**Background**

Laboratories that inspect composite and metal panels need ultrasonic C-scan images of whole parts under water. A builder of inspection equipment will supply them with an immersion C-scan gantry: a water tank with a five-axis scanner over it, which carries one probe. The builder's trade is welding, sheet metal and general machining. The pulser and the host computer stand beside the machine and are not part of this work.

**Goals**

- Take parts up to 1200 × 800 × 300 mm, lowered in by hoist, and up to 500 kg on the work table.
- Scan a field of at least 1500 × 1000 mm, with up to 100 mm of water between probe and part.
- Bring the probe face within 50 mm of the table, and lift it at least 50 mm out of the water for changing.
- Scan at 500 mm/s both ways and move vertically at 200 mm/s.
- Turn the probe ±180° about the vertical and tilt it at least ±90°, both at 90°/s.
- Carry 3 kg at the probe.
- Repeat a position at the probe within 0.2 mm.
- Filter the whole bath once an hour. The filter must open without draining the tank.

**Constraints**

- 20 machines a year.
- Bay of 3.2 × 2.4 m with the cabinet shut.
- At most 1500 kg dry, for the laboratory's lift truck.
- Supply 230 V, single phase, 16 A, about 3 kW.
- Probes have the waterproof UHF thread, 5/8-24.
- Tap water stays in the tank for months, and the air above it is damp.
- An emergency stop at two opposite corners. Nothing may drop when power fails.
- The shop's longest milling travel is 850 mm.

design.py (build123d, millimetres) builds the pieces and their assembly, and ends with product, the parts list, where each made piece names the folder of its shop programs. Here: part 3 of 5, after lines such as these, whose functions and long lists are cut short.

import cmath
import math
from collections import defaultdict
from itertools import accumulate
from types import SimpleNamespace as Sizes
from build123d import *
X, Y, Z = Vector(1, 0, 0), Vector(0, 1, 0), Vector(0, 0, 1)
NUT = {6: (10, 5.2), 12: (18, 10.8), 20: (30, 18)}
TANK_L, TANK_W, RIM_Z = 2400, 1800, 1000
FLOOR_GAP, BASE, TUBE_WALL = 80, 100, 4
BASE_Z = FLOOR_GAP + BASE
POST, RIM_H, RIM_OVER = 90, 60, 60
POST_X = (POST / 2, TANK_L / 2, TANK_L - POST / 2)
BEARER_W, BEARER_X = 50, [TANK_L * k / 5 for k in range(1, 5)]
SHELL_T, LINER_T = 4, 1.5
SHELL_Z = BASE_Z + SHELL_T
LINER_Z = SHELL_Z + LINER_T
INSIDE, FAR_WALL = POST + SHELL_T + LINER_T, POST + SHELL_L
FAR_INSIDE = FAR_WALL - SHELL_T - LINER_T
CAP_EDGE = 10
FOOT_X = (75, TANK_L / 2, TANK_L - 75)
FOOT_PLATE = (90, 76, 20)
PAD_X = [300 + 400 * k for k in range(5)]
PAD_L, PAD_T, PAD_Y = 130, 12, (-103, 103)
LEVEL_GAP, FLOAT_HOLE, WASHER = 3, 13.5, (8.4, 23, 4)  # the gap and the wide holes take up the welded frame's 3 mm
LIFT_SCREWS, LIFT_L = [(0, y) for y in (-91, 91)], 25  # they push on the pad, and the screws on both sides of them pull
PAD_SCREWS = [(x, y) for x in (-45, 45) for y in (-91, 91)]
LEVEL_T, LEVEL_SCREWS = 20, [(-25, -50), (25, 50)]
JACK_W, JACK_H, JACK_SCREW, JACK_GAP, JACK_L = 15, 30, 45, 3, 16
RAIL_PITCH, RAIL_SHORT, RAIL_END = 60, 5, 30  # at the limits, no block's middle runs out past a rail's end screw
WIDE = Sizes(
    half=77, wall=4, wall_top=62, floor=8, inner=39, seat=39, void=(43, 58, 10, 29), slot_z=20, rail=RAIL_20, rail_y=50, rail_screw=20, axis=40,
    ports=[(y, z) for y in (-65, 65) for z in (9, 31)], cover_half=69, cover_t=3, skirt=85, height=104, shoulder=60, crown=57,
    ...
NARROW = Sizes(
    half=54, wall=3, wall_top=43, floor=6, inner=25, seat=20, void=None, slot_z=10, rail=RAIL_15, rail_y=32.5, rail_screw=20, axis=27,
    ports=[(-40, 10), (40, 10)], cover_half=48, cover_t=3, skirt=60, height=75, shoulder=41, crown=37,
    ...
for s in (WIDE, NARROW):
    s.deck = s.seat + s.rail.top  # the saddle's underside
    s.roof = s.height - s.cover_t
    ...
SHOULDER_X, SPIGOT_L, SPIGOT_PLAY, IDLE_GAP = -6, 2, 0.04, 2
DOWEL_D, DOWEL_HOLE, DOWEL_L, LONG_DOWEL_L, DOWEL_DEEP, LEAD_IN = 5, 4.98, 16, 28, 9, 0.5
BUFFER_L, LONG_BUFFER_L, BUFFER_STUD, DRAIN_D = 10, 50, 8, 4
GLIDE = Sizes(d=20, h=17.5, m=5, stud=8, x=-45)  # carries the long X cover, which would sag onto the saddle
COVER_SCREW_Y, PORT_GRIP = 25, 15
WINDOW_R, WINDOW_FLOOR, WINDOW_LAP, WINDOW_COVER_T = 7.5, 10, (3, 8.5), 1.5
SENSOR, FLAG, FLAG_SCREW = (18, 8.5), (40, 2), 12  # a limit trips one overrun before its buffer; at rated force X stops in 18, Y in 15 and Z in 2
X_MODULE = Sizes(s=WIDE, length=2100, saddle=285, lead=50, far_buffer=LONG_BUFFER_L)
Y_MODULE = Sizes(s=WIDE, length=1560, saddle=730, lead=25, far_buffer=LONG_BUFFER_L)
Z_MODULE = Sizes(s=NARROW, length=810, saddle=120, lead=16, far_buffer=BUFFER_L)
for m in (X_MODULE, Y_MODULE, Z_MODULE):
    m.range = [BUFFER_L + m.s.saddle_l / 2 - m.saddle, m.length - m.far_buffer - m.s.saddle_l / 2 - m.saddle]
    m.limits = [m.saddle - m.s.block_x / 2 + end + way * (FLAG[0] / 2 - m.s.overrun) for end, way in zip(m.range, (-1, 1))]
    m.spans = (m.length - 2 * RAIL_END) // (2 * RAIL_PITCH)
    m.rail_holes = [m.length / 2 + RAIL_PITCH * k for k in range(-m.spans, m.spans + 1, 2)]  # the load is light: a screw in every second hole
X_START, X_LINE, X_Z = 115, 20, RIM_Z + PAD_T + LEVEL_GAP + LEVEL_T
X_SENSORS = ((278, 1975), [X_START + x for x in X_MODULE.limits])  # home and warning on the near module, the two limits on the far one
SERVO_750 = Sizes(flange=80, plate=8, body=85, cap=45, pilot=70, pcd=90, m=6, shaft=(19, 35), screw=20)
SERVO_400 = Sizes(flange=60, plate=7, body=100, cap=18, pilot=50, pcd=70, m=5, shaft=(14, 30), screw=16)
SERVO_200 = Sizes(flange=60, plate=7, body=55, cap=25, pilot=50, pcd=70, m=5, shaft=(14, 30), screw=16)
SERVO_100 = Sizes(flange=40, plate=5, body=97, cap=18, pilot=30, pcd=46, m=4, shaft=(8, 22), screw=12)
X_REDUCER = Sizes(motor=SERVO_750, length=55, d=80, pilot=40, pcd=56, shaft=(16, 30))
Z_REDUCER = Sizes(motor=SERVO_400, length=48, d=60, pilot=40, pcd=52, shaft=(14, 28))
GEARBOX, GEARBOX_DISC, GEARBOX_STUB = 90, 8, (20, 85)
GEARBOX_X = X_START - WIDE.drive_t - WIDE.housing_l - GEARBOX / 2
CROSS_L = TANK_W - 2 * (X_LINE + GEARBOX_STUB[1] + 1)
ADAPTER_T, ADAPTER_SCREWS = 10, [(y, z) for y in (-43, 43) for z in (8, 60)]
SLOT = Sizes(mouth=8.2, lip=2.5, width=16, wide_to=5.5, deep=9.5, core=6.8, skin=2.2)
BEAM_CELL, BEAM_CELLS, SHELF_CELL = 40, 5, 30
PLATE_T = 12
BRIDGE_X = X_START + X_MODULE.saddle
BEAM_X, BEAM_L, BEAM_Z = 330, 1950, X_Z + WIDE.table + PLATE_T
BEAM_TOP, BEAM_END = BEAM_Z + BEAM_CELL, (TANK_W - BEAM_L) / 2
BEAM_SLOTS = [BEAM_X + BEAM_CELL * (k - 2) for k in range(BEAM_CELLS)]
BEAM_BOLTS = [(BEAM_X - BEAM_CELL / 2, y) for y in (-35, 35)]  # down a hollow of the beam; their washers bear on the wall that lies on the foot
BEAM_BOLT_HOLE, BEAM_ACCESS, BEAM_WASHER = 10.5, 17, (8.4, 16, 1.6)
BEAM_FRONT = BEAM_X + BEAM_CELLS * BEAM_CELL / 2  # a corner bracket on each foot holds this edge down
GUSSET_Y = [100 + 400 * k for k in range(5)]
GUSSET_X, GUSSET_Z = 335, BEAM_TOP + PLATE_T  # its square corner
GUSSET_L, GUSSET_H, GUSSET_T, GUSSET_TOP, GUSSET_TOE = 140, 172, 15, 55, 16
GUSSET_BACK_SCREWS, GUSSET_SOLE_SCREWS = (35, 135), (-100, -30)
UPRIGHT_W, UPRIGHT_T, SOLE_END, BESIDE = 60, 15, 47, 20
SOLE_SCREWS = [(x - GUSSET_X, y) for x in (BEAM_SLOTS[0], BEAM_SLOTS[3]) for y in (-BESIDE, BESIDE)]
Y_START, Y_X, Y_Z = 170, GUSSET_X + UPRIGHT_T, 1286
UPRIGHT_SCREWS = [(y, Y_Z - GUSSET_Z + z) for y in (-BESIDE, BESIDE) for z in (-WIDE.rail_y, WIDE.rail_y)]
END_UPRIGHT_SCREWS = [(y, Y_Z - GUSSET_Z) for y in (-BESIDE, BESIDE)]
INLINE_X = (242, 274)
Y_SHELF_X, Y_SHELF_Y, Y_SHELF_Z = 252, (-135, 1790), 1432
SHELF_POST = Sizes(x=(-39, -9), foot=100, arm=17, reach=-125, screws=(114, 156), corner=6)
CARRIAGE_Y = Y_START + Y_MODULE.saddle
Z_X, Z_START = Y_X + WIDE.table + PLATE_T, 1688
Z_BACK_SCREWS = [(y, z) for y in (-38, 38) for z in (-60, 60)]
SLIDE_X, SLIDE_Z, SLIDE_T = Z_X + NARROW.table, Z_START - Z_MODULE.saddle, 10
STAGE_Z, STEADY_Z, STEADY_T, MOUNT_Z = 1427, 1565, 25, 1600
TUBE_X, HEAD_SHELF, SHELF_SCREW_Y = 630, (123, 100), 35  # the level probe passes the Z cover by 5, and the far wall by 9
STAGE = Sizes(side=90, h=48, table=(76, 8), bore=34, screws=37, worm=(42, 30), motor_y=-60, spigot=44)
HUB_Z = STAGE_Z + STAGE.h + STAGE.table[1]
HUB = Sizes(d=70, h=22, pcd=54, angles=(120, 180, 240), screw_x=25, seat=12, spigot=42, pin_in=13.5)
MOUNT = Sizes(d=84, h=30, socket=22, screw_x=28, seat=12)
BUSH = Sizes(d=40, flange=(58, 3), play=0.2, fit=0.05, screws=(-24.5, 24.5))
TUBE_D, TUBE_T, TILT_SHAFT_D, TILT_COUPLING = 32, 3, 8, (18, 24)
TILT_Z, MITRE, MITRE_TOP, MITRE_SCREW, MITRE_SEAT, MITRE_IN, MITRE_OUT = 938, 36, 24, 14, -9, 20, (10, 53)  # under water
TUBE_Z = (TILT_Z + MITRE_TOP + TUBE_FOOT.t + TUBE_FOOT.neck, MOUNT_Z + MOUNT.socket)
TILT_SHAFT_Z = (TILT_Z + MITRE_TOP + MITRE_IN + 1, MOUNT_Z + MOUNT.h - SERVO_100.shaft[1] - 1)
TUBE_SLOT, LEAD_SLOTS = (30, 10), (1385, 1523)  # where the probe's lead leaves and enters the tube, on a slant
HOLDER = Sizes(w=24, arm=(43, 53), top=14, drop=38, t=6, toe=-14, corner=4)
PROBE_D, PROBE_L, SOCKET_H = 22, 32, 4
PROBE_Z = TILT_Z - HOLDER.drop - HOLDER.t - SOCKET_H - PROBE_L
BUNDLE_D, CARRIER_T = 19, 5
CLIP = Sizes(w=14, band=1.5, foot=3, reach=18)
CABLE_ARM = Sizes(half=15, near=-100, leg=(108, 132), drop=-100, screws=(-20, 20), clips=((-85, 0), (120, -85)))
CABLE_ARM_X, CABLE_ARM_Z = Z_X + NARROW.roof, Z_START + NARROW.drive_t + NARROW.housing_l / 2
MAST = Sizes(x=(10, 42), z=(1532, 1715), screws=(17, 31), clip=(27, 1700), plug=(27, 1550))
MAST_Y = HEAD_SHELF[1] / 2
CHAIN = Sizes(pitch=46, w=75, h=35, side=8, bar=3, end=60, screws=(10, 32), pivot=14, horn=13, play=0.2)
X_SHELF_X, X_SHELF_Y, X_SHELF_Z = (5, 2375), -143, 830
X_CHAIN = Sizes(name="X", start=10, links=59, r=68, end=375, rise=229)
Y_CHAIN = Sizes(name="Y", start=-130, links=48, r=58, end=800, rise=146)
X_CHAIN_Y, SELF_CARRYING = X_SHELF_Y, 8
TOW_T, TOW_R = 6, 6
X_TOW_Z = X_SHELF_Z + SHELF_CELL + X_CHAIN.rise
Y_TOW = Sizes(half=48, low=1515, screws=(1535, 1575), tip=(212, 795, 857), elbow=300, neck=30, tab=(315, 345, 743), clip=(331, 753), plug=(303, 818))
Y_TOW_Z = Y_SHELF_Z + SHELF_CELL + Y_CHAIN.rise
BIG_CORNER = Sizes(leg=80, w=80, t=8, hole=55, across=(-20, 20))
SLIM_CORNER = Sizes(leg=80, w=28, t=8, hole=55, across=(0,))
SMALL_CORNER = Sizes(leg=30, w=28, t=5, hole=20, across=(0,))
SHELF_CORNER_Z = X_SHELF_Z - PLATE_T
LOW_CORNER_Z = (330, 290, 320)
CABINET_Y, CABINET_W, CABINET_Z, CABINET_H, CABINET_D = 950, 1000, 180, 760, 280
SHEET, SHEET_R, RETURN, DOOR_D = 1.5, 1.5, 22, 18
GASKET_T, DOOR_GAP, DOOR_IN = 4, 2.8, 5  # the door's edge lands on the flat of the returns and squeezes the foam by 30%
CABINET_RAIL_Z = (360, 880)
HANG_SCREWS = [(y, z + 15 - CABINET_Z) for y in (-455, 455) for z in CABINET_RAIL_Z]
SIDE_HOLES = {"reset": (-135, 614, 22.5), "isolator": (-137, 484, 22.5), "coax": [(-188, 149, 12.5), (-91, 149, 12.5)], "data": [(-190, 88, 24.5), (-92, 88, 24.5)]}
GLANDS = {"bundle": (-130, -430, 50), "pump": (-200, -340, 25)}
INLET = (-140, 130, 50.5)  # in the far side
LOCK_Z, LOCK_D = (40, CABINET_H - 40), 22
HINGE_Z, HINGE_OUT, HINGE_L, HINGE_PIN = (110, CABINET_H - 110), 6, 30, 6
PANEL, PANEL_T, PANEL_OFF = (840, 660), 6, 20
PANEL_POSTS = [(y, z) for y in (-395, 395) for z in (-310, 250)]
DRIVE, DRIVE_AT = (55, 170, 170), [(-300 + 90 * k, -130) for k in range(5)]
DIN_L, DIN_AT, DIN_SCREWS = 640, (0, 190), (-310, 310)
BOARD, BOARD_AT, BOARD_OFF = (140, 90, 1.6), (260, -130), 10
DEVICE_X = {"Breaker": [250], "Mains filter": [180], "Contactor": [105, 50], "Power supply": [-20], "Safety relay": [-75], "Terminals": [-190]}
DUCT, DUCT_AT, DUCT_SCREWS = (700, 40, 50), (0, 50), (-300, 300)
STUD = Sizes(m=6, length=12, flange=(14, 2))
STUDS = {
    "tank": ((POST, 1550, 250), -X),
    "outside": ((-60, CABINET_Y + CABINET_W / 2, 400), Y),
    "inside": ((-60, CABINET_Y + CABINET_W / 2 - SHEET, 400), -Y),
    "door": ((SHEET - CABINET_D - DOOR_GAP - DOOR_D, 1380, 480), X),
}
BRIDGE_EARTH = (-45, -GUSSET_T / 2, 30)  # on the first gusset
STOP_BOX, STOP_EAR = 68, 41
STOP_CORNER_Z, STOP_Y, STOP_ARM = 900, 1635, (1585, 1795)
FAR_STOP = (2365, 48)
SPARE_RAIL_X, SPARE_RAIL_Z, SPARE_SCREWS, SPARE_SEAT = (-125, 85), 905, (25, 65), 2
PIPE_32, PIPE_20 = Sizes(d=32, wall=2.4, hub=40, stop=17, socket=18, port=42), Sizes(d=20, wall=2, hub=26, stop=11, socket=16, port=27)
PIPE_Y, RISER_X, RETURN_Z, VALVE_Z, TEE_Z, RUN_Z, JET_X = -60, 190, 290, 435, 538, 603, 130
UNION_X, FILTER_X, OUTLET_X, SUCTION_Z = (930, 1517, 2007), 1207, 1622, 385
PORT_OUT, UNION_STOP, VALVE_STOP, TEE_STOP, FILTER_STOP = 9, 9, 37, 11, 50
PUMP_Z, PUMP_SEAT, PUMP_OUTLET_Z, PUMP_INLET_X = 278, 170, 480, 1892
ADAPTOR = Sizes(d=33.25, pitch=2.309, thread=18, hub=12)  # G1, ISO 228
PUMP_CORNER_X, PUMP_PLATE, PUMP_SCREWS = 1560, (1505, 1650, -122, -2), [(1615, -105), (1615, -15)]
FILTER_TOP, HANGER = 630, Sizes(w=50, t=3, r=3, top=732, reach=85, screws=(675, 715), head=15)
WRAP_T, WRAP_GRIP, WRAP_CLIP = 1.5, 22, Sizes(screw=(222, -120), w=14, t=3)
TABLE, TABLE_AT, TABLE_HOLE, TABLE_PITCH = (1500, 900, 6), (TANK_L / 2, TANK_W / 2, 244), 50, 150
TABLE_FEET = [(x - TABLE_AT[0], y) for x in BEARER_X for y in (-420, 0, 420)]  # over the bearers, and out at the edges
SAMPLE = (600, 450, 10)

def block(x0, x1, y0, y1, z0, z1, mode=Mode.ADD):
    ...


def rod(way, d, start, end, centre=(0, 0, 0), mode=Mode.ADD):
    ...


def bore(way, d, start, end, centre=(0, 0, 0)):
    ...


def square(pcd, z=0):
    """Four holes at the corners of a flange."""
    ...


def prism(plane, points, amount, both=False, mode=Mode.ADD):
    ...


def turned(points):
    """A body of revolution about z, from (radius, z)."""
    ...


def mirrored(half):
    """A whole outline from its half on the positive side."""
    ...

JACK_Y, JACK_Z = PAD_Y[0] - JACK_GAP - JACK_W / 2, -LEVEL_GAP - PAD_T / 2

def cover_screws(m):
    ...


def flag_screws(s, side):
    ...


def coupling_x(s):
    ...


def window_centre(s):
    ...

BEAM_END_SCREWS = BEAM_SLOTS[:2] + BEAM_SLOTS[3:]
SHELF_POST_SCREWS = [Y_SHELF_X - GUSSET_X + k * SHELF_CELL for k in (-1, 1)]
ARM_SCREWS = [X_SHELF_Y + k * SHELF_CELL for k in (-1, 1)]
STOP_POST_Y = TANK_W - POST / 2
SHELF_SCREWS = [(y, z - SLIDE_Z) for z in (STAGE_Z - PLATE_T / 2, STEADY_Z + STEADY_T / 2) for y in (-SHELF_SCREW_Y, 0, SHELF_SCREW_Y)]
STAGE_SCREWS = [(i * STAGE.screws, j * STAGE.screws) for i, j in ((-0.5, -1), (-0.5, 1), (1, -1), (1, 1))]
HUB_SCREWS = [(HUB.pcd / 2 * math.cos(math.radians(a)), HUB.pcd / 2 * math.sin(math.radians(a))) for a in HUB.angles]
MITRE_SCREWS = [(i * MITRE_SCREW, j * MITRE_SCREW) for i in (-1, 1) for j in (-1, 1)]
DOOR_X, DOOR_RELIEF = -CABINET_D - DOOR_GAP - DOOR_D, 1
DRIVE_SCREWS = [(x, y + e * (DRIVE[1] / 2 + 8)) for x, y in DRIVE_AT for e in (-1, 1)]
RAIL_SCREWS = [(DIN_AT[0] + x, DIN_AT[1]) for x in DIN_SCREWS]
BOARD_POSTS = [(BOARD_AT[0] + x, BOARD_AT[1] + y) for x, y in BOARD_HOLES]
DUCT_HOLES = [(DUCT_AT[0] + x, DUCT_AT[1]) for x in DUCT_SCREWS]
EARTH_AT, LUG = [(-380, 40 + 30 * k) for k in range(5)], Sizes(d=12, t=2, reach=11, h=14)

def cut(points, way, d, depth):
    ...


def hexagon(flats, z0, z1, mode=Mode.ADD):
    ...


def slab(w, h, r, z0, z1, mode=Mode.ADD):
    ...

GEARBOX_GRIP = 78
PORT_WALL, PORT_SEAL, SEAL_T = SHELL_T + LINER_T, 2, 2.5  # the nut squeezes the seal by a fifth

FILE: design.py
def make_tank_port(size):
    """z = 0 is the tank's outer face."""
    inside = -PORT_WALL - PORT_SEAL
    with BuildPart() as port:
        rod(Z, size.port + 20, inside - 6, inside)
        rod(Z, size.port, inside, PORT_OUT + size.socket)
        bore(Z, size.d + 0.1, PORT_OUT, PORT_OUT + size.socket)
        bore(Z, size.d - 2 * size.wall, inside - 6, PORT_OUT)
    return port.part


def make_pipe_clip():
    rise = SUCTION_Z - LOW_CORNER_Z[2]
    with BuildPart() as clip:
        block(-10, 10, -14, 24, 0, rise + 23)
        bore(X, PIPE_32.d + 0.1, -10, 10, (0, 0, rise))
        block(-10, 10, -14, 0, rise - PIPE_32.d / 2 - 0.05, rise + PIPE_32.d / 2 + 0.05, Mode.SUBTRACT)
        bore(Z, 6, 0, 12, (0, -BIG_CORNER.hole - PIPE_Y, 0))
    return clip.part


def make_filter_head():
    top = FILTER_TOP - RUN_Z
    with BuildPart() as head:
        rod(Z, 76, -38, top)
        for way in (X, -X):
            rod(way, 44, 0, FILTER_STOP + PIPE_32.socket)
            bore(way, PIPE_32.d + 0.1, FILTER_STOP, FILTER_STOP + PIPE_32.socket)
        bore(-X, 24, 0, FILTER_STOP)
        bore(Z, 26, -38, 13)
        bore(X, 24, 22, FILTER_STOP)
        bore(Z, 14, -38, 0, (29, 0, 0))
        cut([(x, 0, top) for x in (-HANGER.head, HANGER.head)], -Z, 5, 10)
    return head.part


def make_filter_bowl():
    low = LOW_CORNER_Z[1] - RUN_Z
    with BuildPart() as bowl:
        turned([(0, low), (39, low), (43, low + 4), (43, -58), (50, -58), (50, -38), (37, -38), (37, -52), (41.5, -56), (41.5, low + 5), (38, low + 2), (0, low + 2)])
    return bowl.part


def make_filter_cartridge():  # 10 inch
    low = LOW_CORNER_Z[1] - RUN_Z + 2
    with BuildPart() as cartridge:
        turned([(0, low), (18, low), (18, low + 10), (31, low + 10), (31, low + 260), (18, low + 260), (18, -38), (13, -38), (13, low + 10), (0, low + 10)])
    return cartridge.part


PUMP_X = 1565  # the motor's flange
PUMP_PORTS = [(Vector(OUTLET_X - PUMP_X, 0, PUMP_OUTLET_Z - ADAPTOR.hub - PUMP_Z), Z), (Vector(PUMP_INLET_X - ADAPTOR.hub - PUMP_X, 0, SUCTION_Z - PUMP_Z), X)]


def make_pump_motor():
    sole = PUMP_SEAT - PUMP_Z
    with BuildPart() as motor:
        rod(X, 126, -150, 0)
        with BuildSketch(Plane.YZ.offset(-146)):
            with PolarLocations(66, 24):
                Rectangle(14, 4)
        extrude(amount=146)
        prism(Plane.YZ, mirrored([(56, sole), (56, -80), (76, -56), (76, 60), (60, 76)]), 14)
        block(-15, 66, -56, 56, sole, sole + 12)
        cut([(x - PUMP_X, y - PIPE_Y, sole) for x, y in PUMP_SCREWS], Z, 8, 12)
    return motor.part


def make_pump_cowl():
    with BuildPart() as cowl:
        rod(X, 156, -215, -150)
        fillet(cowl.edges().sort_by(Axis.X)[0], 22)
        block(-165, -25, -46, 46, 73.5, 122)  # terminal box
        with BuildSketch(Plane.YZ.offset(-215)):  # the fan's grille
            with PolarLocations(34, 12):
                SlotOverall(32, 6)
        extrude(amount=5, mode=Mode.SUBTRACT)
    return cowl.part


def make_pump_head():
    pot, outlet, inlet = (205, 0, 0), (OUTLET_X - PUMP_X, 0, 0), (0, 0, SUCTION_Z - PUMP_Z)
    with BuildPart() as head:
        rod(X, 140, 14, 180)
        for x in (14, 60, 106):
            rod(X, 154, x, x + 12)
        block(16, 120, -38, 38, 0, 150)
        rod(Z, 126, -76, 170, pot)  # strainer pot and its lid
        rod(Z, 140, 160, 184, pot)
        rod(Z, 46, 0, PUMP_PORTS[0][0].Z, outlet)
        rod(X, 46, pot[0], PUMP_PORTS[1][0].X, inlet)
        bore(X, 120, 30, 110)
        bore(X, 40, 110, pot[0])
        bore(Z, 112, -66, 165, pot)
        for mouth, way in PUMP_PORTS:
            cut([mouth], -way, 27, 140)
            cut([mouth], -way, ADAPTOR.d, ADAPTOR.thread + 3)
    return head.part


def make_adaptor():
    """From a G1 thread to a solvent-weld socket."""
    a, p = ADAPTOR, PIPE_32
    with BuildPart() as adaptor:
        rod(Z, a.d, -a.thread, 0)
        hexagon(46, 0, 10)
        rod(Z, p.hub, 0, a.hub + p.socket)
        bore(Z, p.d + 0.1, a.hub, a.hub + p.socket)
        bore(Z, 25, -a.thread, a.hub)
    return adaptor.part


def make_sample():  # the work
    with BuildPart() as sample:
        slab(*SAMPLE[:2], 10, 0, SAMPLE[2])
    return sample.part


# ======== Where each copy goes, in the order of assembly ========

# Screws on what moves or shakes (modules, bridge, head, pump) go in with medium thread locker, which is not listed among the joins
places, bodies, joins = defaultdict(list), defaultdict(list, tank=[]), []


def pose(origin, x=None, z=Z):
    return Plane(tuple(origin), x_dir=x, z_dir=z).location if x else Plane(tuple(origin), z_dir=z).location


def join(how, *pairs):
    joins.extend([a, b, how] for a, b in pairs)


class Bench:
    """Steps of assembly, given in one frame."""

    def __init__(self, body="tank", frame=Location()):
        self.body, self.frame, self.steps = body, frame, []

    def point(self, p):
        return [round(v, 3) for v in (self.frame * Pos(*p)).position]

    def way(self, v):
        return [round(a - b, 3) for a, b in zip(self.point(v), self.point((0, 0, 0)))]

    def unit(self, parts, way=None, travel=0, how="wound"):
        """One step: copies (piece, place) or (piece, place, body) come in from `way`; without one, they are wound on or poured."""
        names = []
        for piece, place, *body in parts:
            places[piece].append(self.frame * place)
            names.append(f"{piece}-{len(places[piece])}")
            bodies[body[0] if body else self.body].append(names[-1])
        self.steps.append({"put": names, "from": self.way(way), "travel": travel} if travel else {"put": names, "in_place": how})
        return names

    def put(self, piece, place, way, travel, body=None):
        return self.unit([(piece, place, body or self.body)], way, travel)[0]

    def each(self, piece, spots, way, travel, body=None):
        return self.unit([(piece, place, body or self.body) for place in spots], way, travel)

    def screws(self, m, length, points, way, body=None, room=10):
        """Cap screws whose heads bear at the points; they go in along `way`."""
        return self.each(f"Screw M{m}x{length}", [pose(p, z=-way) for p in points], -way, length + m + room, body)

    def slot_nuts(self, points, face, along, travel, piece="Slot nut", body=None):
        return self.each(piece, [pose(p, along, face) for p in points], along, travel, body)

    def fit(self, name, other, way, travel):
        self.steps += [{"group": name, "steps": other.steps}, {"put": ["@" + name], "from": self.way(way), "travel": travel}]

    def on(self, frame, body=None):
        """The same steps, continued in another frame."""
        bench = Bench(body or self.body, self.frame * frame)
        bench.steps = self.steps
        return bench


def weld_stud(b, name, host):
    point, way = STUDS[name]
    join("weld", (b.on(b.frame.inverse()).put("Earth stud", pose(point, Z, way), way, 20), host))


def bolt_lug(b, name):
    point, way = STUDS[name]
    seat = b.on(b.frame.inverse() * pose(point, Z, way) * Pos(0, 0, STUD.flange[1]))
    seat.put("Earth lug", Location(), Z, 40)
    seat.put("Nut M6", Pos(0, 0, LUG.t), Z, 40)


def rivet_nuts(b, host, points, face):
    join("press", *[(nut, host) for nut in b.each("Rivet nut", [pose(p, z=face) for p in points], face, 20)])


def weld_tank(b):
    mid_x, mid_y, low, high = TANK_L / 2, TANK_W / 2, FLOOR_GAP + BASE / 2, RIM_Z - RIM_H / 2
    front = b.put("Front base", pose((mid_x, BASE / 2, low)), Z, 150)
    ends = b.each("End base", [pose((BASE / 2, mid_y, low), -Y), pose((TANK_L - BASE / 2, mid_y, low), Y)], Z, 150)
    bearers = b.each("Bearer", [pose((x, mid_y, low), Y) for x in BEARER_X], Z, 150)
    back = b.put("Back base", pose((mid_x, TANK_W - BASE / 2, low), -X), Z, 150)
    join("weld", *[(side, cross) for side in (front, back) for cross in ends + bearers])  # MAG fillets throughout
    plates = b.each("Foot plate", [Pos(x, y, FLOOR_GAP - FOOT_PLATE[2]) for y in (BASE / 2, TANK_W - BASE / 2) for x in FOOT_X], -Z, 30)
    join("weld", *zip(plates, [front] * 3 + [back] * 3))
    floor = b.put("Floor", Pos(POST, POST, BASE_Z), Z, 50)
    join("weld", *[(floor, tube) for tube in (front, back, *ends)])
    walls = [
        b.put("Front wall", pose((POST, POST + SHELL_T, SHELL_Z), X, -Y), Z, 50),
        b.put("Back wall", pose((POST, TANK_W - POST, SHELL_Z), X, -Y), Z, 50),
        b.put("Near wall", pose((POST, POST + SHELL_T, SHELL_Z), Y, X), -X, 120),
        b.put("Far wall", pose((FAR_WALL - SHELL_T, POST + SHELL_T, SHELL_Z), Y, X), X, 120),
    ]
    join("weld", *[(wall, floor) for wall in walls], *[(a, c) for a in walls[:2] for c in walls[2:]])  # from outside, so that the liner lies flat in the corners
    near = [b.put(piece, Pos(x, POST / 2, BASE_Z), -Y, 120) for piece, x in zip(("Near post", "Middle post", "Far post"), POST_X)]
    far = [b.put(piece, Pos(x, TANK_W - POST / 2, BASE_Z), Y, 120) for piece, x in zip(("Stop post", "Plain post", "Plain post"), POST_X)]
    join("weld", *[(p, front) for p in near], *[(p, back) for p in far], *[(p, walls[0]) for p in near[1:]], *[(p, walls[1]) for p in far[1:]])
    weld_stud(b, "tank", walls[2])
    rim_x = (TANK_L + RIM_OVER) / 2
    sides = [b.put("Front rim", pose((rim_x, POST / 2, high)), Z, 100), b.put("Back rim", pose((rim_x, TANK_W - POST / 2, high), -X), Z, 100)]
    ends = b.each("End rim", [pose((POST / 2, mid_y, high), -Y), pose((TANK_L + RIM_OVER - POST / 2, mid_y, high), Y)], Z, 100)
    join("weld", *[(p, sides[0]) for p in near], *[(p, sides[1]) for p in far], *[(s, e) for s in sides for e in ends], *zip(walls, sides + ends))
    lined = POST + SHELL_T  # the liner's sheets are cut to the shell as it measures after welding
    bottom = b.put("Floor liner", Pos(lined, lined, SHELL_Z), Z, 900)
    liners = [
        b.put("Front liner", pose((lined, INSIDE, LINER_Z), X, -Y), Z, 900),
        b.put("Back liner", pose((lined, TANK_W - lined, LINER_Z), X, -Y), Z, 900),
        b.put("Near liner", pose((lined, INSIDE, LINER_Z), Y, X), Z, 900),
        b.put("Far liner", pose((FAR_INSIDE, INSIDE, LINER_Z), Y, X), Z, 900),
    ]
    join("weld", *[(sheet, bottom) for sheet in liners], *[(a, c) for a in liners[:2] for c in liners[2:]])  # TIG
    cappings = [b.put("Near capping", Pos(0, mid_y, RIM_Z), Z, 30), b.put("Far capping", Pos(TANK_L, mid_y, RIM_Z), Z, 30)]
    join("weld", *zip(cappings, liners[2:]), *zip(cappings, ends))  # 309L filler where stainless meets steel
    for rim, liner, line, outward, y in ((sides[0], liners[0], X_LINE, X, CAP_EDGE), (sides[1], liners[1], TANK_W - X_LINE, -X, TANK_W - INSIDE)):
        strips = b.each("Side capping", [Pos(x + PAD_L / 2, y, RIM_Z) for x in PAD_X[:-1]], Z, 30)
        pads, row = b.each("Pad", [pose((x, line, RIM_Z), outward) for x in PAD_X], Z, 30), [cappings[0], *strips, cappings[1]]
        # One unbroken seal weld closes the liner's top edge: to the cappings, up the pads' sides and along their undersides
        join("weld", *[(other, part) for part in strips + pads for other in (liner, rim)], *zip(pads, row), *zip(pads, row[1:]), *[(capping, liner) for capping in cappings])
    join("weld", *[(cup, bottom) for cup in b.each("Foot cup", [Pos(TABLE_AT[0] + x, TABLE_AT[1] + y, LINER_Z) for x, y in (TABLE_FEET[0], TABLE_FEET[-1])], Z, 900)])
    spots = [(x, y) for y in (BASE / 2, TANK_W - BASE / 2) for x in FOOT_X]
    for k, (x, y) in enumerate(spots):
        foot = Bench()
        foot.put("Levelling foot", Pos(x, y, 0), -Z, 50)
        foot.put("Nut M20", Pos(x, y, FLOOR_GAP - FOOT_PLATE[2] - NUT[20][1]), Z, 80)
        b.fit(f"foot {k + 1}", foot, -Z, 60)
    bolt_lug(b, "tank")


def servo(b, name, m, place, rotor_body):
    """A motor and its four screws; the place's z is its shaft."""
    motor = b.on(place)
    parts = motor.unit([(name, Location()), (f"{name} cap", Location()), (f"{name} rotor", Location(), rotor_body)], -Z, m.shaft[1] + 20)
    motor.screws(m.m, m.screw, square(m.pcd, -m.plate), Z)
    return parts[0], parts[2]

def build_module(label, m, frame, fixed, moving, turning, side, sensors):
    """One ball-screw module on the bench; returns it with the copies that its joints name."""
    s, size, axis = m.s, "Wide" if m.s is WIDE else "Narrow", label[0].upper()
    b, r = Bench(fixed, frame), m.s.rail
    along = lambda x, way=X: pose((x, 0, s.axis), Y, way)
    body = b.put(f"{axis} body", Location(), Z, 100)
    if s.bed:
        join("glue", (b.unit([(f"{axis} epoxy bed", Location())], how="poured")[0], body))
    b.each(f"{axis} rail", [Pos(0, y, s.seat) for y in (-s.rail_y, s.rail_y)], Z, 80)
    b.screws(r.m, s.rail_screw, [(x, y, s.seat + r.h - r.sink) for x in m.rail_holes for y in (-s.rail_y, s.rail_y)], -Z)
    b.each(f"{axis} rail block", [Pos(m.saddle + x, y, s.seat) for x, y in s.blocks], -X, m.saddle + s.saddle_l, moving)
    spots = [(x, side * s.half, s.slot_z) for x in sensors]
    b.slot_nuts(spots, Y * side, X, m.length + 20, "Sensor nut")
    b.each("Sensor", [pose(p, X * -side, Y * side) for p in spots], Y * side, 30)
    b.screws(4, 12, [Vector(p) + Y * side * (SENSOR[1] - 1.5) for p in spots], Y * -side)

    spindle = Bench(turning, frame)
    screw, nut = spindle.unit([(f"{axis} screw", along(0)), (f"{axis} ball nut", Pos(m.saddle + s.nut_x, 0, s.axis), moving)], Z, 100)
    spindle.put(f"{size} nut block", Pos(m.saddle, 0, 0), X, m.length - m.saddle + 80, moving)
    spindle.screws(s.nut_m, s.nut_screws[0], [(m.saddle + s.nut_x - s.flange_t, y, z) for y, z in s.nut_holes], X, moving)
    drive, idle = Bench(fixed, frame), Bench(fixed, frame)
    drive.put(f"{size} drive block", Location(), -X, 100)
    near = drive.put("Wide buffer" if s is WIDE else "Buffer", pose((0, 0, s.buffer_z), z=X), X, 30)
    spindle.fit(f"{label} drive end", drive, -X, 100)
    for k in (0, 1):
        place = along(SHOULDER_X - k * s.bearing[2], -X)
        inner, _ = spindle.unit([(f"{size} thrust inner ring", place), (f"{size} thrust outer ring", place, fixed)], -X, 80)
        join("press", (inner, screw))  # the journals come ground to k5, and are drawn at the nominal size
    spindle.put(f"{size} lock nut", along(SHOULDER_X - 2 * s.bearing[2], -X), -X, 60)
    if m is Z_MODULE:
        join("press", (spindle.put("Key", along(0), Z, 20), screw))
    place = along(m.length + IDLE_GAP)
    inner, _ = spindle.unit([(f"{size} floating inner ring", place), (f"{size} floating outer ring", place, fixed)], X, 40)
    clip = spindle.put(f"{size} circlip", along(m.length + IDLE_GAP + s.idle_bearing[2]), X, 20)
    idle.put(f"{size} idle block", Pos(m.length, 0, 0), X, 50)
    far = idle.put("Buffer" if m.far_buffer == BUFFER_L else "Long buffer", pose((m.length, 0, s.buffer_z), z=-X), -X, 30)
    spindle.fit(f"{label} idle end", idle, X, 90)
    join("press", (inner, screw))
    join("snap", (clip, screw))
    b.fit(f"{label} spindle", spindle, Z, 130)
    grip = lambda t: PORT_GRIP if t > 21 else t
    for x, out in ((0, -X), (m.length, X)):
        join("press", *[(pin, body) for pin in b.each("Long dowel", [pose(Vector(x, y, z) - out * DOWEL_DEEP, z=out) for y, z in s.pins], out, 60)])
    b.screws(6, 30, [(-grip(s.drive_t), y, z) for y, z in s.ports], X)
    b.screws(6, 30 if s.idle_t > 21 else 35, [(m.length + grip(s.idle_t), y, z) for y, z in s.ports], -X)

    top = s.deck + s.saddle_t
    saddle = b.put(f"{size} saddle", Pos(m.saddle, 0, 0), Z, 80, moving)
    b.screws(r.m, s.block_screw, [(m.saddle + x, y, top - s.block_sink) for x, y in s.block_holes], -Z, moving)
    b.screws(s.nut_m, s.nut_screws[1], [(m.saddle + x, y, top) for x, y in s.nut_top_holes], -Z, moving)
    join("press", *[(dowel, saddle) for dowel in b.each("Dowel", [Pos(m.saddle + x, y, s.table - DOWEL_DEEP) for x, y in s.dowels], Z, 30, moving)])
    if m is X_MODULE:
        b.put("Cover glide", Pos(m.saddle + GLIDE.x, 0, top), Z, 20, moving)
    b.put(f"{axis} cover", Location(), Z, 60)
    b.each("Cover screw", [Pos(*p) for p in cover_screws(m)], Z, 20)
    b.put(f"{size} housing", Location(), -X, 90)
    b.screws(5, s.housing_screw, [(9 - s.drive_t - s.housing_screw, y, z) for y, z in s.housing_holes], X)
    coupling = b.put(f"{size} coupling", pose((coupling_x(s), 0, s.axis), Z * s.window_side, X), -X, 80, turning)  # its screws face the window
    join("clamp", (coupling, screw))
    return Sizes(bench=b, screw=screw, nut=nut, coupling=coupling, saddle=saddle, buffers=(near, far), face=-s.drive_t - s.housing_l)


def shut_window(b, s):
    """A late step on a module, once the coupling is clamped on both its shafts."""
    out = Y * s.window_side
    b.put("Window cover" if s is WIDE else "Narrow window cover", pose(window_centre(s), X, out), out, 20)
    b.screws(3, 6, [window_centre(s) + out * WINDOW_COVER_T + Z * z for z in s.window_screws], -out)


def fit_flag(b, m, side):
    s = m.s
    b.put("Flag", pose((m.saddle - s.block_x / 2, side * s.saddle_half, s.buffer_z), X * -side, Y * side), Y * side, 20)
    b.screws(3, 8, [Vector(p) + Vector(m.saddle, side * FLAG[1], 0) for p in flag_screws(s, side)], Y * -side)


def fit_x_axis(b):
    z, modules = X_Z + WIDE.axis, []
    for label, line, side, sensors in (("x near", X_LINE, -1, X_SENSORS[0]), ("x far", TANK_W - X_LINE, 1, X_SENSORS[1])):
        module = build_module(label, X_MODULE, Pos(X_START, line, X_Z), "tank", "bridge", f"{label} screw", side, [x - X_START for x in sensors])
        pads = [pose((x - X_START, 0, 0), X * -side) for x in PAD_X]
        spots = lambda points: [(pad * Pos(*p)).position for pad in pads for p in points]
        m = module.bench
        m.each("Levelling plate", pads, -Z, 40)
        m.screws(6, 20, spots([(x, y, 10 - LEVEL_T) for x, y in LEVEL_SCREWS]), Z)
        m.each("Guide block", [pad * Pos(0, JACK_Y, -LEVEL_T) for pad in pads], -Z, 50)
        m.screws(6, 45, spots([(x, JACK_Y, -LEVEL_T - JACK_H) for x in (-JACK_SCREW, JACK_SCREW)]), Z)
        box = pose((GEARBOX_X - X_START, 0, WIDE.axis), X, Z * -side)
        kind = "Far gearbox" if modules else "Gearbox"  # the two face each other, so the far one is of the other hand and both screws turn alike
        parts = [(kind, box), (f"{kind} shaft", box, "cross shaft"), (f"{kind} output", box, f"{label} screw")]
        _, module.through, module.output = m.unit(parts, -X, 60)
        join("clamp", (module.coupling, module.output))
        m.screws(6, 90, [(module.face - GEARBOX_GRIP, y, WIDE.axis + h) for y, h, _ in square(SERVO_750.pcd)], X)
        shut_window(m, WIDE)
        m.each("Lift screw", [Pos(p) for p in spots([(x, y, LIFT_L - LEVEL_T - LEVEL_GAP) for x, y in LIFT_SCREWS])], Z, 35)
        rim = b.on(m.frame)
        b.fit(f"{label} module", m, Y * side, 300)
        rim.each("Line screw", [pad * pose((0, PAD_Y[0] - JACK_L, JACK_Z - LEVEL_T), z=-Y) for pad in pads], Y * side, 30)
        for row in (PAD_SCREWS[::2], PAD_SCREWS[1::2]):
            rim.each("Washer", [Pos(p) for p in spots([(x, y, 0) for x, y in row])], Z, 10)
            rim.screws(8, 35, spots([(x, y, WASHER[2]) for x, y in row]), -Z)
        fit_flag(b.on(m.frame, "bridge"), X_MODULE, side)
        if not modules:  # the far module slides onto the cross shaft
            cross, middle = Bench("cross shaft"), Vector(GEARBOX_X, TANK_W / 2, z)
            shaft = cross.put("Cross shaft", pose(middle, X, Y), Z, 50)
            couplings = [cross.put("Shaft coupling", pose(middle + way * (CROSS_L / 2 + 0.5), X, way), way, 50) for way in (-Y, Y)]
            b.fit("cross shaft", cross, Y, 60)
        join("clamp", (couplings[len(modules)], shaft), (couplings[len(modules)], module.through))
        modules.append(module)
    reducer = b.on(pose((GEARBOX_X, X_LINE - GEARBOX / 2, z), X, Y))
    _, hub, carrier = reducer.unit([("X reducer", Location()), ("X reducer input", Location(), "x rotor"), ("X reducer output", Location(), "cross shaft")], -Z, 60)
    reducer.screws(5, 30, square(X_REDUCER.pcd, -21), Z)
    case, rotor = servo(b, "Large motor", SERVO_750, pose((GEARBOX_X, X_LINE - GEARBOX / 2 - X_REDUCER.length, z), -Z, Y), "x rotor")
    join("clamp", (hub, rotor))
    join("press", (carrier, modules[0].through))  # H7/k6, on a key
    return Sizes(near=modules[0], far=modules[1], hub=hub, carrier=carrier, motor=[case, rotor])


def corner(b, piece, c, place, host=None):
    """A corner bracket, screwed to rivet nuts in the tube behind it, or else to a slot nut."""
    bracket, length = b.on(place), 20 if host else 12
    if host:
        rivet_nuts(bracket, host, [(a, 0, -c.hole) for a in c.across], -Y)
    bracket.put(piece, Location(), -Y, 30)
    bracket.screws(6, length, [(a, -c.t, -c.hole) for a in c.across], Y, room=c.leg - length)
    return bracket


def top_screws(bracket, c, length):
    bracket.screws(6, length, [(a, -c.hole, -c.t) for a in c.across], Z, room=c.leg - length)


def fit_bridge(b):
    bridge, lines = Bench("bridge"), (X_LINE, TANK_W - X_LINE)
    bridge.put("Beam", pose((BEAM_X, BEAM_END, BEAM_Z + BEAM_CELL / 2), Y), Z, 100)
    over = [(GUSSET_X + x, gusset + y, BEAM_TOP) for gusset in GUSSET_Y for x, y in SOLE_SCREWS]
    edge = BEAM_SLOTS[0] - BEAM_CELL / 2
    bridge.slot_nuts(over, Z, Y, BEAM_L)
    bridge.slot_nuts([(edge, y, BEAM_TOP - SMALL_CORNER.hole) for y in GUSSET_Y], -X, Y, BEAM_L)
    bridge.slot_nuts([(BEAM_FRONT, line, BEAM_Z + SMALL_CORNER.hole) for line in lines], X, Y, BEAM_L)
    b = b.on(Location(), "bridge")
    b.each("Bridge foot", [Pos(BRIDGE_X, line, BEAM_Z - PLATE_T) for line in lines], Z, 30)
    b.screws(6, 16, [(BRIDGE_X + x, line + y, BEAM_Z - 6.5) for line in lines for x, y in WIDE.wing_holes], -Z)
    b.fit("bridge", bridge, Z, 100)
    # Nothing is built over these screws: the whole bridge is squared, or lifted off, from above
    bolts = [Vector(x, line + y, BEAM_Z + SLOT.skin) for line in lines for x, y in BEAM_BOLTS]
    b.each("Washer M8", [Pos(p) for p in bolts], Z, BEAM_CELL + 10)
    b.screws(8, 16, [p + Z * BEAM_WASHER[2] for p in bolts], -Z, room=BEAM_CELL)
    for line in lines:
        top_screws(corner(b, "Small corner", SMALL_CORNER, pose((BEAM_FRONT, line, BEAM_Z), -Y, -Z)), SMALL_CORNER, 16)
    for k, y in enumerate(GUSSET_Y):
        stand = Bench("bridge", Pos(GUSSET_X, y, GUSSET_Z))
        stand.put("End gusset" if y in (GUSSET_Y[0], GUSSET_Y[-1]) else "Gusset", Location(), Z, 50)
        stand.put("Gusset sole", Location(), -Z, 30)
        stand.screws(6, 16, [(x, 0, -5) for x in GUSSET_SOLE_SCREWS], Z)
        stand.put("Upright" if k else "Housing upright", Location(), X, 70)
        stand.screws(6, 20, [(UPRIGHT_T - 7, 0, z) for z in GUSSET_BACK_SCREWS], -X)
        b.fit(f"gusset {k + 1}", stand, Z, 200)
    b.screws(6, 12, [Vector(p) + Z * 5 for p in over], -Z)
    for y in GUSSET_Y:
        top_screws(corner(b, "Small corner", SMALL_CORNER, pose((edge, y, BEAM_TOP), -Y)), SMALL_CORNER, 16)
    lug = b.on(pose(Vector(GUSSET_X, GUSSET_Y[0], GUSSET_Z) + Vector(BRIDGE_EARTH), -X, -Y))
    lug.put("Earth lug", Location(), Z, 15)
    lug.screws(STUD.m, 10, [(0, 0, LUG.t)], -Z)
    b.put("Beam cap", pose((edge, BEAM_END, BEAM_Z + BEAM_CELL / 2), X, -Y), -Y, 20)
    b.put("X tow bracket", Pos(0, BEAM_END, X_TOW_Z), -Y, 30)
    b.screws(8, 20, [(x, BEAM_END - TOW_T, BEAM_Z + BEAM_CELL / 2) for x in BEAM_END_SCREWS], Y)
    join("glue", *[(plug, "Beam-1") for plug in b.each("Inline plug", [Pos(x, BEAM_END + 45, BEAM_TOP) for x in INLINE_X], Z, 40)])

    frame = pose((Y_X, Y_START, Y_Z), Y, X)
    module = build_module("y", Y_MODULE, frame, "bridge", "carriage", "y screw", 1, Y_MODULE.limits)
    fit_flag(module.bench.on(Location(), "carriage"), Y_MODULE, 1)
    case, rotor = servo(module.bench, "Large motor", SERVO_750, pose((module.face, 0, WIDE.axis), -Z, X), "y screw")
    join("clamp", (module.coupling, rotor))
    shut_window(module.bench, WIDE)
    b.fit("y module", module.bench, X, 150)
    b.screws(6, 25, [(GUSSET_X, gusset + y, GUSSET_Z + z) for k, gusset in enumerate(GUSSET_Y) for y, z in (UPRIGHT_SCREWS if k else END_UPRIGHT_SCREWS)], X)
    module.motor = [case, rotor]
    return module


def bundle_clip(b, place):
    clip = b.on(place)
    clip.put("Bundle clip", Location(), Z, 30)
    clip.screws(5, 8, [(0, 0, CLIP.foot)], -Z)


def fit_z_axis(b):
    frame = pose((Z_X, CARRIAGE_Y, Z_START), -Z, X)
    module = build_module("z", Z_MODULE, frame, "carriage", "slide", "z screw", 1, Z_MODULE.limits)
    m, face = module.bench, module.face - ADAPTER_T
    fit_flag(m.on(Location(), "slide"), Z_MODULE, 1)
    gearing, place = Bench("carriage", frame), pose((face, 0, NARROW.axis), Y, X)
    gearing.put("Reducer plate", Pos(module.face, 0, 0), X, 30)
    _, module.hub, module.carrier = gearing.unit([("Z reducer", place), ("Z reducer input", place, "z rotor"), ("Z reducer output", place, "z screw")], -X, 50)
    gearing.screws(4, 12, [(face + 5, y, NARROW.axis + z) for y, z, _ in square(Z_REDUCER.pcd)], -X)
    m.fit("z gearing", gearing, -X, 50)
    m.screws(5, 20, [(face, y, z) for y, z in ADAPTER_SCREWS], X)
    module.motor = list(servo(m, "Z motor", SERVO_400, pose((face - Z_REDUCER.length, 0, NARROW.axis), -Z, X), "z rotor"))
    join("clamp", (module.coupling, module.carrier), (module.hub, module.motor[1]))
    shut_window(m, NARROW)
    unit = Bench("carriage")
    unit.steps = m.steps
    unit.put("Carriage plate", pose((Z_X - PLATE_T, CARRIAGE_Y, Y_Z), Y, X), -X, 30)
    unit.screws(6, 16, [(Z_X - 5, CARRIAGE_Y + y, Y_Z + z) for y, z in Z_BACK_SCREWS], X)
    unit.put("Y tow bracket", Pos(Z_X, CARRIAGE_Y, Y_TOW_Z), -X, 30)
    unit.screws(6, 16, [(Z_X - TOW_T, CARRIAGE_Y + y, z) for z in Y_TOW.screws for y, _ in Z_BACK_SCREWS[::2]], X)
    unit.put("Head plug", Pos(*Y_TOW.plug, Y_TOW_Z), Z, 40)
    unit.screws(4, 12, [(*Y_TOW.plug, Y_TOW_Z + 6)], -Z)
    bundle_clip(unit, pose((*Y_TOW.clip, Y_TOW_Z), -Y))
    arm = unit.on(pose((CABLE_ARM_X, CARRIAGE_Y, CABLE_ARM_Z), Y, X))
    arm.put("Cable arm", Location(), Z, 30)
    arm.screws(5, 12, [(x, 0, CARRIER_T) for x in CABLE_ARM.screws], -Z)
    for spot, toward in zip(CABLE_ARM.clips, (-Y, -X)):
        bundle_clip(arm, pose((*spot, CARRIER_T), toward))
    b.fit("z unit", unit, X, 300)
    b.screws(6, 16, [(Z_X - 6.5, CARRIAGE_Y + y, Y_Z + z) for y, z in WIDE.wing_holes], -X, "carriage")
    return module


def fit_head(b):
    head = Bench("slide", Pos(TUBE_X, CARRIAGE_Y, 0))
    back = SLIDE_X - TUBE_X
    head.put("Stage shelf", Pos(0, 0, STAGE_Z - PLATE_T), Z, 50)
    stage = Pos(0, 0, STAGE_Z)
    _, table, worm = head.unit([("Swivel stage", stage), ("Swivel table", stage, "tube"), ("Swivel worm", stage * Pos(STAGE.worm[0], 0, STAGE.worm[1]), "swivel rotor")], Z, 80)
    head.screws(5, 20, [(x, y, STAGE_Z - PLATE_T) for x, y in STAGE_SCREWS], Z)
    swivel = servo(head, "Swivel motor", SERVO_200, pose((STAGE.worm[0], STAGE.motor_y, STAGE_Z + STAGE.worm[1]), -X, Y), "swivel rotor")
    hub = head.put("Tube hub", Pos(0, 0, HUB_Z), Z, 40, "tube")
    head.screws(4, 30, [(x, y, HUB_Z + HUB.h) for x, y in HUB_SCREWS], -Z, "tube")
    head.put("Slide plate", Pos(back, 0, SLIDE_Z), -X, 30)
    head.screws(5, 16, [(back + 5.5, y, SLIDE_Z + z) for y, z in SHELF_SCREWS[:3]], X)

    wet, axis = Bench("tube", head.frame), Pos(0, 0, TILT_Z)
    tube = wet.put("Search tube", Pos(0, 0, TUBE_Z[0]), Z, 50)
    join("weld", (wet.put("Tube foot", Pos(0, 0, TILT_Z + MITRE_TOP), -Z, 30), tube))  # TIG, round the butt
    line = Bench("tilt shaft", head.frame)
    _, pinion, output = line.unit([("Mitre box", axis, "tube"), ("Mitre input", axis), ("Mitre output", axis, "probe")], -Z, 50)
    lower = line.put("Tilt coupling", Pos(0, 0, TILT_SHAFT_Z[0] - 0.5), Z, 30)
    shaft = line.put("Tilt shaft", Pos(0, 0, TILT_SHAFT_Z[0]), Z, 30)
    upper = line.put("Tilt coupling", Pos(0, 0, TILT_SHAFT_Z[1] + 0.5), Z, 30)
    wet.fit("tilt line", line, -Z, 720)
    wet.screws(3, 40, [(x, y, TILT_Z + MITRE_SEAT) for x, y in MITRE_SCREWS], Z)
    wet.put("Probe holder", axis, Y, 80, "probe")
    wet.put("Set screw", Pos(0, sum(HOLDER.arm) / 2, TILT_Z + MITRE_OUT[0] / 2 - 1 + 10), Z, 20, "probe")
    wet.put("Probe socket", Pos(0, 0, PROBE_Z + PROBE_L + SOCKET_H), -Z, 30, "probe")
    wet.put("Probe", Pos(0, 0, PROBE_Z + PROBE_L), -Z, 30, "probe")
    head.fit("search tube", wet, -Z, 250)
    join("snap", *[(grommet, tube) for grommet in head.each("Grommet", [pose((0, -TUBE_D / 2, z), Z, -Y) for z in LEAD_SLOTS], -Y, 12, "tube")])
    join("press", (head.put("Long dowel", pose((0, HUB.pin_in, HUB_Z + HUB.h / 2), z=Y), Y, 40, "tube"), hub))
    head.screws(5, 25, [(HUB.screw_x, -HUB.seat, HUB_Z + HUB.h / 2)], Y, "tube")
    steady = Bench("slide", head.frame)
    steady.put("Steady", Pos(0, 0, STEADY_Z), Z, 50)
    steady.put("Bush", Pos(0, 0, STEADY_Z), Z, 50)
    steady.screws(3, 8, [(0, y, STEADY_Z + STEADY_T + BUSH.flange[1]) for y in BUSH.screws], -Z)
    head.fit("steady", steady, Z, 120)  # the clamped tube lines it up before its screws are tightened
    head.screws(5, 16, [(back + 5.5, y, SLIDE_Z + z) for y, z in SHELF_SCREWS[3:]], X)
    mount = head.put("Motor mount", Pos(0, 0, MOUNT_Z), Z, 80, "tube")
    head.screws(5, 25, [(MOUNT.screw_x, -MOUNT.seat, MOUNT_Z + MOUNT.socket / 2)], Y, "tube")
    tilt = servo(head.on(Location(), "tube"), "Tilt motor", SERVO_100, pose((0, 0, MOUNT_Z + MOUNT.h), X, -Z), "tilt shaft")
    join("clamp", (worm, swivel[1]), (hub, tube), (mount, tube), (lower, pinion), (lower, shaft), (upper, shaft), (upper, tilt[1]))
    mast, face = Bench("slide", head.frame), MAST_Y + CARRIER_T
    mast.put("Cable mast", pose((0, face, STEADY_Z), X, -Y), Y, 30)
    through_panel(mast, "Probe coupler", "Socket nut", pose((MAST.plug[0], face, MAST.plug[1]), X, Y), CARRIER_T, 30)
    bundle_clip(mast, pose((MAST.clip[0], face, MAST.clip[1]), X, Y))
    head.fit("cable mast", mast, Y, 40)
    head.screws(5, 12, [(x, face, STEADY_Z + STEADY_T / 2) for x in MAST.screws], -Y)
    b.fit("head", head, X, 200)
    b.screws(5, 20, [(SLIDE_X + SLIDE_T, CARRIAGE_Y + y, SLIDE_Z + z) for z, y in NARROW.wing_holes], -X, "slide")
    return Sizes(swivel=list(swivel), tilt=list(tilt), table=table, worm=worm, pinion=pinion, output=output)


def chain_bends(c, travel=0):
    """The angle at each link's pivot when the moving end has travelled so far: the bend rolls along the chain."""
    most = 2 * math.degrees(math.asin(CHAIN.pitch / 2 / c.r))
    goal = complex(c.end - c.start + travel, c.rise) / CHAIN.pitch
    first, turn = (c.links + goal.real) / 2 - 2, 175  # where the bend begins, in links, and how far it turns
    for _ in range(40):
        bends = [most * max(0, min(k + 1, first + turn / most) - max(k, first)) for k in range(c.links)]
        miss = goal - sum(cmath.rect(1, math.radians(angle)) for angle in accumulate(bends))
        first, turn = first + miss.real / 2, turn - math.degrees(miss.imag) / (c.links - first)
    return bends


def build_chain(b, c, frame, fixed, moving):
    """Pins the links together on the bench. Returns the body and place of every pivot, the moving end's last."""
    k, chain = CHAIN, Bench(fixed, frame)
    place, pivots = Pos(k.end, 0, k.h / 2 + k.play), []
    chain.put(f"{c.name} chain foot", place, Z, 50)
    for count, bend_by in enumerate(chain_bends(c), 1):
        place *= Rot(0, -bend_by, 0)
        pivots.append((f"{c.name.lower()} link {count}" if count > 1 else fixed, place))
        chain.put(f"{c.name} chain link", place, (place * Pos(1, 0, 0)).position - place.position, 40, pivots[-1][0])
        place *= Pos(k.pitch, 0, 0)
    pivots.append((moving, Pos(place.position) * Rot(0, 180, 0)))
    chain.put(f"{c.name} chain head", pivots[-1][1], -X, 40, moving)
    for side in (-Y, Y):
        chain.unit([(f"{c.name} chain pin", pose(place.position + side * k.w / 2, X, side), body) for body, (_, place) in zip([fixed] + [body for body, _ in pivots], pivots)], side, 20)
    b.fit(f"{c.name.lower()} chain", chain, *((-Y, 120) if c is X_CHAIN else (-X, 120)))
    return [(body, frame * place) for body, place in pivots]


FRONT_POSTS = ("Near post-1", "Middle post-1", "Far post-1")


def fit_chains(b):
    for x, host in zip(POST_X, FRONT_POSTS):
        bracket = corner(b, "Big corner", BIG_CORNER, Pos(x, 0, SHELF_CORNER_Z), host)
        bracket.put("Shelf arm", Location(), -Y, 200)
        top_screws(bracket, BIG_CORNER, 20)
    shelf, top = Bench(), X_SHELF_Z + SHELF_CELL
    shelf.put("X shelf", Pos(X_SHELF_X[0], X_SHELF_Y, X_SHELF_Z + SHELF_CELL / 2), Z, 50)
    under = [(x, y, X_SHELF_Z) for x in POST_X for y in ARM_SCREWS]
    fixed = [(X_CHAIN.start + x, X_SHELF_Y, top) for x in CHAIN.screws]
    shelf.slot_nuts(under, -Z, X, TANK_L)
    shelf.slot_nuts(fixed, Z, -X, 100)
    join("press", *[(shelf.put("Shelf cap", pose((x, X_SHELF_Y, X_SHELF_Z + SHELF_CELL / 2), Y, out), out, 20), "X shelf-1") for x, out in zip(X_SHELF_X, (-X, X))])
    b.fit("x shelf", shelf, -Y, 120)
    b.screws(6, 20, [Vector(p) - Z * PLATE_T for p in under], Z)
    x_pivots = build_chain(b, X_CHAIN, Pos(X_CHAIN.start, X_CHAIN_Y, top), "tank", "bridge")
    b.screws(6, 10, [Vector(p) + Z * CHAIN.bar for p in fixed], -Z)
    b.screws(6, 10, [(X_CHAIN.end + x, X_CHAIN_Y, X_TOW_Z + CHAIN.bar) for x in CHAIN.screws], -Z, "bridge")

    shelf, top = Bench("bridge"), Y_SHELF_Z + SHELF_CELL
    posts = [(GUSSET_Y[0] - (GUSSET_T + PLATE_T) / 2, Y), (GUSSET_Y[-1] + (GUSSET_T + PLATE_T) / 2, -Y)]
    shelf.put("Y shelf", pose((Y_SHELF_X, Y_SHELF_Y[0], Y_SHELF_Z + SHELF_CELL / 2), Y), Z, 50)
    under = [(GUSSET_X + x, y, Y_SHELF_Z) for y, _ in posts for x in SHELF_POST_SCREWS]
    fixed = [(Y_SHELF_X, Y_CHAIN.start + y, top) for y in CHAIN.screws]
    shelf.slot_nuts(under, -Z, Y, BEAM_L)
    shelf.slot_nuts(fixed, Z, -Y, 100)
    shelf.slot_nuts([(*WRAP_CLIP.screw, Y_SHELF_Z)], -Z, -Y, 100)
    join("press", *[(shelf.put("Shelf cap", pose((Y_SHELF_X, y, Y_SHELF_Z + SHELF_CELL / 2), X, out), out, 20), "Y shelf-1") for y, out in zip(Y_SHELF_Y, (-Y, Y))])
    shelf.put("Wrap clip", Pos(*WRAP_CLIP.screw, Y_SHELF_Z), -Z, 30)
    shelf.screws(6, 10, [(*WRAP_CLIP.screw, Y_SHELF_Z - WRAP_CLIP.t)], Z)
    shelf.each("Shelf post", [Pos(GUSSET_X, y, GUSSET_Z) for y, _ in posts], -Z, 30)
    shelf.screws(6, 25, [Vector(p) - Z * SHELF_POST.arm for p in under], Z)
    b.fit("y shelf", shelf, -X, 200)
    b = b.on(Location(), "bridge")
    for y, way in posts:
        b.screws(6, 25, [Vector(GUSSET_X + sum(SHELF_POST.x) / 2, y, GUSSET_Z + z) - way * (PLATE_T / 2) for z in SHELF_POST.screws], way)
    y_pivots = build_chain(b, Y_CHAIN, pose((Y_SHELF_X, Y_CHAIN.start, top), Y), "bridge", "carriage")
    b.screws(6, 10, [Vector(p) + Z * CHAIN.bar for p in fixed], -Z)
    b.screws(6, 10, [(Y_SHELF_X, Y_CHAIN.end + y, Y_TOW_Z + CHAIN.bar) for y in CHAIN.screws], -Z, "carriage")
    return x_pivots, y_pivots


def fit_wraps(b):
    low, high, top = b.unit([("Tank wrap", Location()), ("Bridge wrap", Location(), "bridge"), ("Head wrap", Location(), "carriage")])
    join("clamp", (low, "Large gland-1"), (high, "Wrap clip-1"), (top, "Bundle clip-1"), (top, "Bundle clip-2"))


CABINET = Pos(0, CABINET_Y, CABINET_Z)
PANEL_FRAME = pose((-SHEET - PANEL_OFF - PANEL_T, 0, CABINET_H / 2), -Y, -X)


def through_panel(b, piece, nut, place, t, travel):
    part = b.on(place)
    part.put(piece, Location(), Z, travel)
    part.put(nut, pose((0, 0, -t), X, -Z), -Z, travel)


def fit_cabinet(b):
    for z in CABINET_RAIL_Z:
        brackets = [corner(b, "Slim corner", SLIM_CORNER, pose((SHELF_CELL / 2, y, z - SHELF_CELL), way), host) for y, way, host in ((POST, -X, "Near post-1"), (TANK_W - POST, X, "Stop post-1"))]
        rail = Bench()
        rail.put("Cabinet rail", pose((SHELF_CELL / 2, POST + RAIL_SHORT, z), Y, X), -X, 50)
        rail.slot_nuts([(SHELF_CELL / 2, y, z - SHELF_CELL) for y in (POST + SLIM_CORNER.hole, TANK_W - POST - SLIM_CORNER.hole)], -Z, Y, TANK_W)
        rail.slot_nuts([(0, CABINET_Y + y, CABINET_Z + h) for y, h in HANG_SCREWS if abs(CABINET_Z + h - z) < SHELF_CELL], -X, Y, TANK_W)
        b.fit(f"cabinet rail at {z}", rail, -X, 60)
        for bracket in brackets:
            top_screws(bracket, SLIM_CORNER, 16)

    box = Bench("tank", CABINET)
    shell = box.put("Cabinet shell", Location(), Z, 50)
    join("weld", (box.put("Cabinet floor", Location(), -Z, 40), shell), (box.put("Cabinet top", Pos(0, 0, CABINET_H), Z, 40), shell))  # TIG, ground flush
    hinges = [Pos(-CABINET_D - DOOR_GAP / 2, CABINET_W / 2 + HINGE_OUT, z) for z in HINGE_Z]
    knuckles = box.each("Hinge knuckle", hinges, Y, 30)
    join("weld", *[(knuckle, shell) for knuckle in knuckles])
    weld_stud(box, "inside", shell)
    weld_stud(box, "outside", shell)
    posts = [(-SHEET, y, z + CABINET_H / 2) for y, z in PANEL_POSTS]
    box.each("Plate standoff", [pose(p, z=-X) for p in posts], -X, 300)
    box.screws(6, 8, [Vector(p) + X * SHEET for p in posts], -X)

    plate = Bench("tank", CABINET * PANEL_FRAME)
    plate.put("Mounting plate", Location(), Z, 50)
    rail = plate.put("DIN rail", Pos(*DIN_AT, 0), Z, 30)
    plate.screws(4, 8, [(x, y, 1) for x, y in RAIL_SCREWS], -Z)
    for piece, spots in DEVICE_X.items():
        join("clamp", *[(device, rail) for device in plate.each(piece, [Pos(x, DIN_AT[1], 0) for x in spots], -X, 800)])
    plate.put("Wiring duct", Pos(*DUCT_AT, 0), Z, 140)
    plate.screws(4, 8, [(x, y, 2) for x, y in DUCT_HOLES], -Z)
    plate.each("Earth lug", [Pos(x, y, 0) for x, y in EARTH_AT], Z, 30)
    plate.screws(STUD.m, 8, [(x, y, LUG.t) for x, y in EARTH_AT], -Z)
    for piece, spots in (("Large drive", DRIVE_AT[:2]), ("Small drive", DRIVE_AT[2:])):
        plate.each(piece, [Pos(x, y, 0) for x, y in spots], Z, 200)
    plate.screws(4, 10, [(x, y, 4) for x, y in DRIVE_SCREWS], -Z)
    plate.each("Board standoff", [Pos(x, y, 0) for x, y in BOARD_POSTS], Z, 200)
    plate.put("Interface board", Pos(*BOARD_AT, BOARD_OFF), Z, 200)
    plate.screws(3, 6, [(x, y, BOARD_OFF + BOARD[2]) for x, y in BOARD_POSTS], -Z)
    box.fit("mounting plate", plate, -X, 320)
    box.screws(6, 16, [Vector(p) - X * (PANEL_OFF + PANEL_T) for p in posts], X)
    bolt_lug(box, "inside")
    bolt_lug(box, "outside")

    side = lambda spot: pose((spot[0], -CABINET_W / 2, spot[1]), X, -Y)
    through_panel(box, "Reset button", "Nut M22", side(SIDE_HOLES["reset"]), SHEET, 50)
    isolator = box.on(side(SIDE_HOLES["isolator"]))
    isolator.unit([("Isolator plate", Location()), ("Isolator knob", Location(), "isolator")], Z, 30)
    isolator.put("Isolator block", pose((0, 0, -SHEET), X, -Z), -Z, 50)
    for kind, piece, nut in (("coax", "Coaxial socket", "Socket nut"), ("data", "Data socket", "Nut M24")):
        for spot in SIDE_HOLES[kind]:
            through_panel(box, piece, nut, side(spot), SHEET, 30)
    for (x, y, _), piece, nut in zip(GLANDS.values(), ("Large gland", "Small gland"), ("Nut M50", "Nut M25")):
        through_panel(box, piece, nut, pose((x, y, 0), X, -Z), SHEET, 40)
    through_panel(box, "Mains inlet", "Nut M50", pose((INLET[0], CABINET_W / 2, INLET[1]), X, Y), SHEET, 50)
    join("glue", (box.put("Door gasket", pose((-CABINET_D, 0, CABINET_H / 2), -Y, -X), -X, 20), shell))
    b.fit("cabinet", box, -X, 100)
    b = b.on(CABINET)
    b.screws(6, 10, [(-SHEET, y, z) for y, z in HANG_SCREWS], X)

    leaf, locks = Bench("door", CABINET), [pose((DOOR_X, 0, z), Y * way, -X) for z, way in zip(LOCK_Z, (1, -1))]
    sheet = leaf.put("Door", Pos(DOOR_X, 0, CABINET_H / 2), -X, 50)
    join("weld", *[(socket, sheet) for socket in leaf.each("Hinge socket", hinges, Y, 30)])
    weld_stud(leaf, "door", sheet)
    bolt_lug(leaf, "door")
    for k, place in enumerate(locks):  # drawn unlatched, so that the door can be hung; a quarter turn puts each tongue 12 behind its lip
        lock = leaf.on(place)
        lock.unit([("Lock body", Location()), ("Lock insert", Location(), f"lock {k + 1}")], Z, 40)
        lock.put("Nut M22", pose((0, 0, -SHEET), X, -Z), -Z, 40)
        lock.put("Lock tongue", Location(), -Z, 20, f"lock {k + 1}")
    b.fit("door", leaf, -X, 60)
    join("press", *zip(b.each("Hinge pin", hinges, Z, 2 * HINGE_L + 10), knuckles))


def fit_stops(b):
    def station(bench):
        bench.unit([(piece, Location()) for piece in ("Stop base", "Stop lid", "Stop button")], -Y, 100)
        bench.screws(4, 12, [(x, 0, 4) for x in (-STOP_EAR, STOP_EAR)], -Z)

    bracket = corner(b, "Big corner", BIG_CORNER, pose((0, STOP_POST_Y, STOP_CORNER_Z), -Y), "Stop post-1")
    bracket.put("Stop plate", Location(), -Y, 100)
    top_screws(bracket, BIG_CORNER, 20)
    station(bracket.on(Pos(STOP_POST_Y - STOP_Y, -BIG_CORNER.leg / 2, PLATE_T)))
    station(b.on(Pos(*FAR_STOP, RIM_Z + LINER_T)))
    rivet_nuts(b, "Stop post-1", [(x, TANK_W, SPARE_RAIL_Z) for x in SPARE_SCREWS], Y)
    b.put("Accessory rail", pose((SPARE_RAIL_X[0], TANK_W + SHELF_CELL / 2, SPARE_RAIL_Z), X, Y), Y, 40)
    b.screws(6, 16, [(x, TANK_W + SPARE_SEAT, SPARE_RAIL_Z) for x in SPARE_SCREWS], -Y, room=SHELF_CELL)


def tank_port(b, size, point, way):
    port, name = b.on(pose(point, z=way)), f"{size.d}"
    port.put(f"Port seal {name}", Pos(0, 0, -PORT_WALL - SEAL_T), -Z, 30)
    body = port.put(f"Tank port {name}", Location(), -Z, 70)
    port.put(f"Port nut {name}", Location(), Z, 55)
    return body


def cement(b, last, run):
    """Pushes each pipe or fitting of a run onto the one before: (piece, place, the way it comes from). The glue is solvent cement; the pipes at the tank are cut to fit."""
    for piece, place, way in run:
        joins.append([last, last := b.put(piece, place, way, 40), "glue"])
    return last
